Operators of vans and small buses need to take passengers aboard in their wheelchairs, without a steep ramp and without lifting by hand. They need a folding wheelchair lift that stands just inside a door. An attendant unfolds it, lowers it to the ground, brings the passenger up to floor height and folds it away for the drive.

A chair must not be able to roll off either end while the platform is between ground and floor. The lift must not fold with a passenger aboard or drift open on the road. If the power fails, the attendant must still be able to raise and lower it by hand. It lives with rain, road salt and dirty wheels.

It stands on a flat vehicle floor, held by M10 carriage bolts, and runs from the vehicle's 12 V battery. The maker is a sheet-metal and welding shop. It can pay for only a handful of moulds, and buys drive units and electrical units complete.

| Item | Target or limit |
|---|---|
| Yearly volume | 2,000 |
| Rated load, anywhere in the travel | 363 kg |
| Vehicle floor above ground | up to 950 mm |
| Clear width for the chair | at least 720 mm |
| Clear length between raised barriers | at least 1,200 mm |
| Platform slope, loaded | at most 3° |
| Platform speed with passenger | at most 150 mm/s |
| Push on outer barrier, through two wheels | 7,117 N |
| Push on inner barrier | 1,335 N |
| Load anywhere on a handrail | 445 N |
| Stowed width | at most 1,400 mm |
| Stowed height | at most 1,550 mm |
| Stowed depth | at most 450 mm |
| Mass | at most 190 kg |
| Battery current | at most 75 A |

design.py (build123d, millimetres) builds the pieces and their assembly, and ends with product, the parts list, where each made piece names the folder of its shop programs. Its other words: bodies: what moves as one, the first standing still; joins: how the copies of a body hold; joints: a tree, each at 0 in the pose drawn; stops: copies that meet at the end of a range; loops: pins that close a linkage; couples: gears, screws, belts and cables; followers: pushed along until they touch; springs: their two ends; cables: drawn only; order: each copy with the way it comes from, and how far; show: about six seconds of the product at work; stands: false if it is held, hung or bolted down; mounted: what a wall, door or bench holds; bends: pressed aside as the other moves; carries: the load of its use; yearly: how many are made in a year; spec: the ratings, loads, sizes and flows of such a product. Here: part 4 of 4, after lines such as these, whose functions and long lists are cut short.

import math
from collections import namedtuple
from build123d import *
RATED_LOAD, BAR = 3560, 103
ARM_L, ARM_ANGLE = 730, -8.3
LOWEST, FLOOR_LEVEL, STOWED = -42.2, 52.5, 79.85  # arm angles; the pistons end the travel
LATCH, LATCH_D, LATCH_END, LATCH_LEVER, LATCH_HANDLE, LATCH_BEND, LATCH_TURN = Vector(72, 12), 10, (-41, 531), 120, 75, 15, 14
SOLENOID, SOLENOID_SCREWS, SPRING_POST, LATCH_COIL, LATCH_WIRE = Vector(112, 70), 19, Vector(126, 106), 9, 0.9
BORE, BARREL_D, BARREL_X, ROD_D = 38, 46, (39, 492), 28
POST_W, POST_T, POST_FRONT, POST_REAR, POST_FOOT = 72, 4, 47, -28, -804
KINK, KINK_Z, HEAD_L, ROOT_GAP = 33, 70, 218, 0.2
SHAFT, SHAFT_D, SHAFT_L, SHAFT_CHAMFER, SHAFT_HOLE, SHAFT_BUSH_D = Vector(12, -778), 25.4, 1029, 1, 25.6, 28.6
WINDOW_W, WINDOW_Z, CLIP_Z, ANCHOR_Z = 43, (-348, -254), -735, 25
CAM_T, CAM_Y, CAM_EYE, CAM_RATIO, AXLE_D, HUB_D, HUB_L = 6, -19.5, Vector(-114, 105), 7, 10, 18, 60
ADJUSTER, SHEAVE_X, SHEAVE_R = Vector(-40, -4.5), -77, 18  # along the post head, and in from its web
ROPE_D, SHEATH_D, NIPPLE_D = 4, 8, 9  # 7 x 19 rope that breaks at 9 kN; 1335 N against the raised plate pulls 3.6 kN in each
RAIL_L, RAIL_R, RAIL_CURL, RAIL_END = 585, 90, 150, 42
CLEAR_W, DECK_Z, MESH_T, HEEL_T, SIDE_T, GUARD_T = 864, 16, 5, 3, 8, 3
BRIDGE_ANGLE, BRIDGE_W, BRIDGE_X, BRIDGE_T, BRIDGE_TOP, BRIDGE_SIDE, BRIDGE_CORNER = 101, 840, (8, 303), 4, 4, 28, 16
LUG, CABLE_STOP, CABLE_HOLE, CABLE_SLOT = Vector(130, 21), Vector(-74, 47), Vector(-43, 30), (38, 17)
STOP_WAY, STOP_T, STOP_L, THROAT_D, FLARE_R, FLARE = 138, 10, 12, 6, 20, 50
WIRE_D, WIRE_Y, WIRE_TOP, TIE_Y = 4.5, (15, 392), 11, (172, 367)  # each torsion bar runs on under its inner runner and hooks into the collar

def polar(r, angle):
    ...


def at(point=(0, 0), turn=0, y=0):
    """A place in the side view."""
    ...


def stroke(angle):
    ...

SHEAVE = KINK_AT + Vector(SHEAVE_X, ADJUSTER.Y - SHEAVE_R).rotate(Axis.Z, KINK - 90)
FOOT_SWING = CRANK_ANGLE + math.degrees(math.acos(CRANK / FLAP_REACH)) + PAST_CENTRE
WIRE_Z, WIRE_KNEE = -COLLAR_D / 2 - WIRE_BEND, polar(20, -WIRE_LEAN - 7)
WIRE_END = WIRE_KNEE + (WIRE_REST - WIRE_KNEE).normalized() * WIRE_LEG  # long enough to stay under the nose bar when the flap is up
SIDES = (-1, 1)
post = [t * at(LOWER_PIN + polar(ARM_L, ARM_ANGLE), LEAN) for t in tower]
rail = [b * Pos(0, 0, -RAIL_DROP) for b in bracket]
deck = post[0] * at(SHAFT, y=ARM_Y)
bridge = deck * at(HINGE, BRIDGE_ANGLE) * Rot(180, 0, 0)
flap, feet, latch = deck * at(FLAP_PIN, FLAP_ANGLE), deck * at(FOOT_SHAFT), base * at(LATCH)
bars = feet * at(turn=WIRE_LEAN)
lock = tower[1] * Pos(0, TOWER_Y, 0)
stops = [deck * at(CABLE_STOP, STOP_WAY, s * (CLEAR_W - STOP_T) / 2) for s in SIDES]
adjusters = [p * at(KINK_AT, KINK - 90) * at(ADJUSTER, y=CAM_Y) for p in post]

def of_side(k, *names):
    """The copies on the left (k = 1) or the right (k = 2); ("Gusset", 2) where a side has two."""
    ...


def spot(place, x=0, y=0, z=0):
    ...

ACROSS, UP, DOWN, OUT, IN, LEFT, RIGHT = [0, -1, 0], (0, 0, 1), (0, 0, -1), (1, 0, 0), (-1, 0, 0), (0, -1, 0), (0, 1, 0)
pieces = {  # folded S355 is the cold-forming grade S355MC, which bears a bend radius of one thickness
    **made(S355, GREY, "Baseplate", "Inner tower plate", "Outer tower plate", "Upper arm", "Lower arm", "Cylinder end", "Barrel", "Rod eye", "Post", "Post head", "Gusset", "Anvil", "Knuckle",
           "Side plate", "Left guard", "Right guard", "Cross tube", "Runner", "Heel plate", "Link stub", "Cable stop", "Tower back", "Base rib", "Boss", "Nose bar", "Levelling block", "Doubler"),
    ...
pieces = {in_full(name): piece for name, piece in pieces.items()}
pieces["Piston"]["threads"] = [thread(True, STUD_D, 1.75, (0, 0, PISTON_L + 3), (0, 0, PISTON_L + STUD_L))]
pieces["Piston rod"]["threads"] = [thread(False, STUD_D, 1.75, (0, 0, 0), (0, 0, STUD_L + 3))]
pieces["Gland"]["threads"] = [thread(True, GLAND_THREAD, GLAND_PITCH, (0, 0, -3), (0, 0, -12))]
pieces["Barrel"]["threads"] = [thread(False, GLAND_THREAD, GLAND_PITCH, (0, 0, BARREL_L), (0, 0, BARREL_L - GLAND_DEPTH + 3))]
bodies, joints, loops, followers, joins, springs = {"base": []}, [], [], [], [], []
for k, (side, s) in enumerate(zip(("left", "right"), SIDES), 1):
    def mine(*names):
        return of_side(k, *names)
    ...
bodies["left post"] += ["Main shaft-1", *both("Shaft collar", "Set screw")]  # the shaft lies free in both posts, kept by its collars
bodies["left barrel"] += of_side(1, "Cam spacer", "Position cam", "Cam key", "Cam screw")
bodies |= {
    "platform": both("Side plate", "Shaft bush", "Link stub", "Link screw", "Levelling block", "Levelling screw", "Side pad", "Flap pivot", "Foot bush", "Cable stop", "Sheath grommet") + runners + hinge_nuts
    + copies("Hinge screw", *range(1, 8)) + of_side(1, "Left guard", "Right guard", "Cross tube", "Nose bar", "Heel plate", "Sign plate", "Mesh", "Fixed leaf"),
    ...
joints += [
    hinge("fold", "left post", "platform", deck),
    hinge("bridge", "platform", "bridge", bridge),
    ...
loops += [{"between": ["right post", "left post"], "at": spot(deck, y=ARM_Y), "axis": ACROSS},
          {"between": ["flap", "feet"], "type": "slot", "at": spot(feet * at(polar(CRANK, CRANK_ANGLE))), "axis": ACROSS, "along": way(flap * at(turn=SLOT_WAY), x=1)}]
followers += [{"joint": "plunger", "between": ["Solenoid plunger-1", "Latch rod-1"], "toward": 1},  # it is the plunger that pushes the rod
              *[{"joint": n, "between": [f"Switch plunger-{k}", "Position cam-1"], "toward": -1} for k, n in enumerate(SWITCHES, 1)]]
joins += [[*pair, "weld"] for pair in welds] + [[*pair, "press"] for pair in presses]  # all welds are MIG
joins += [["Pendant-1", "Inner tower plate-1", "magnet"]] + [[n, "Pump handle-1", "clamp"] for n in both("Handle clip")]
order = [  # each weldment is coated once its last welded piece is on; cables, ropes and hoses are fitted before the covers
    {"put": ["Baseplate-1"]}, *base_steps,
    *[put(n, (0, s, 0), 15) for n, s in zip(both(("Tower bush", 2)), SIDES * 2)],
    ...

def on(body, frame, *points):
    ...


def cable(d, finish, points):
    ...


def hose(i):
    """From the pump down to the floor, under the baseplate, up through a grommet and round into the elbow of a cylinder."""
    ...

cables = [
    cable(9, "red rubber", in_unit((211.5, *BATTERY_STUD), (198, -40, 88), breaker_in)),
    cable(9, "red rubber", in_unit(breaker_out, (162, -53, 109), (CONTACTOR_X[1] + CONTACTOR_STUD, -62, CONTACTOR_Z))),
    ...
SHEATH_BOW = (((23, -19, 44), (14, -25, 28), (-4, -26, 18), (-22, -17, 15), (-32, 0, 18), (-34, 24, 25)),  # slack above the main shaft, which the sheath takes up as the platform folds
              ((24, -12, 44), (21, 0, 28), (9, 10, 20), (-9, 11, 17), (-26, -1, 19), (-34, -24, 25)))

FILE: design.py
for i, (side, s) in enumerate(zip(("left", "right"), SIDES)):
    sheath = (on(f"{side} post", adjusters[i], (28, 0, 0)) + on(f"{side} post", post[i], (POST_FRONT - 10, CAM_Y, 40), (36, -22, -60), (38, -24, -186), (38, -24, -400), (36, -15, CLIP_Z + 60), (36, -15, CLIP_Z + 20))
              + on(f"{side} post", post[i] * at(SHAFT), *SHEATH_BOW[i])
              + on("platform", deck, (CABLE_HOLE.X, s * (CLEAR_W / 2 + 2), CABLE_HOLE.Y), (CABLE_HOLE.X - 13, s * (CLEAR_W - STOP_T) / 2, CABLE_HOLE.Y + 5)) + on("platform", stops[i], (-STOP_L, 0, 0)))
    rope = (on(f"{side} cam", post[i], (CAM_EYE.X, CAM_Y, CAM_EYE.Y)) + on(f"{side} post", post[i] * at(SHEAVE, y=CAM_Y), *[(v.X, 0, v.Y) for a in (112, 72, KINK) for v in [polar(SHEAVE_R, a)]])
            + on(f"{side} post", adjusters[i], (-8, 0, 0)) + sheath + on("platform", stops[i], (0, 0, 0)) + on("bridge", bridge, (LUG.X - 8, -s * (BRIDGE_W / 2 + 2.5), LUG.Y)))
    cables += [cable(ROPE_D, "stainless steel", rope), cable(SHEATH_D, "black rubber", sheath), hose(i)]

product = {
    "name": "Vehicle wheelchair lift", "yearly": 2000, "pieces": pieces, "bodies": bodies, "joins": joins, "joints": joints, "loops": loops, "followers": followers,
    "bends": [of_side(k, "Stow bumper", "Anvil") for k in (1, 2)],
    # each cam pulls its own rope against the hinge's springs, and the plate follows nearly, not exactly, in this ratio
    "couples": [{"follows": "bridge", "drive": "left cam", "ratio": -CAM_RATIO, "cable": True}],
    "stops": [{"joint": "lift", "at": stroke(LOWEST), "between": ["Piston-1", "Cylinder end-1"]}, {"joint": "lift", "at": stroke(STOWED), "between": ["Piston-1", "Gland-1"]},
              {"joint": "left knuckle", "at": 0, "between": of_side(1, "Levelling screw", "Anvil")}, {"joint": "lock", "at": 0, "between": ["Latch pawl-1", "Baseplate-1"]},
              {"joint": "feet", "at": -FOOT_SWING, "between": ["Crank pin-1", "Flap ear-1"]}],
    "springs": [*springs, {"copy": "Latch spring-1", "from": ["latch", spot(latch, LATCH_D / 2, LATCH_END[1], SPRING_POST.Y - LATCH.Y)], "to": ["base", spot(lock * at(SPRING_POST), -4, 14)]},
                *[{"copy": f"{n} torsion bar-1", "from": ["platform", spot(bars, WIRE_END.X, s * WIRE_Y[1], WIRE_Z + WIRE_END.Y)], "to": ["feet", spot(bars, 0, s * WIRE_Y[0], WIRE_TOP)]} for n, s in zip(("Left", "Right"), SIDES)]],
    "cables": cables, "order": order,
    "show": [{"move": {"lift": stroke(0), "feet": -FOOT_SWING}, "seconds": 0.8}, {"move": {"lift": stroke(FLOOR_LEVEL)}, "seconds": 2}, {"move": {"lock": LATCH_TURN}, "seconds": 0.4},
             {"move": {"lift": stroke(STOWED)}, "seconds": 2.2}, {"move": {"lock": 0}, "seconds": 0.4}],
    "carries": [{"on": ["Mesh-1"], "newtons": RATED_LOAD}],
    "spec": {"volts": 12, "watts": 780, "use": "vehicle", "grams": 170000,
             # the load's moment is taken at the lowest point, where the cylinders have least leverage on it
             "work": [{"drive": "lift", "by": "fluid", "out": "left upper arm", "travel": STOWED - LOWEST, "newtons": RATED_LOAD * polar(ARM_L, LOWEST).X, "rated": 2 * BAR / 10 * math.pi * BORE**2 / 4}],
             "loads": [{"on": "Handrail-1", "newtons": 445, "way": DOWN, "at": spot(rail[0], RAIL_L)}, {"in": "Barrel-1", "bar": BAR}]},
    "stands": False, "mounted": ["Baseplate-1"],
}
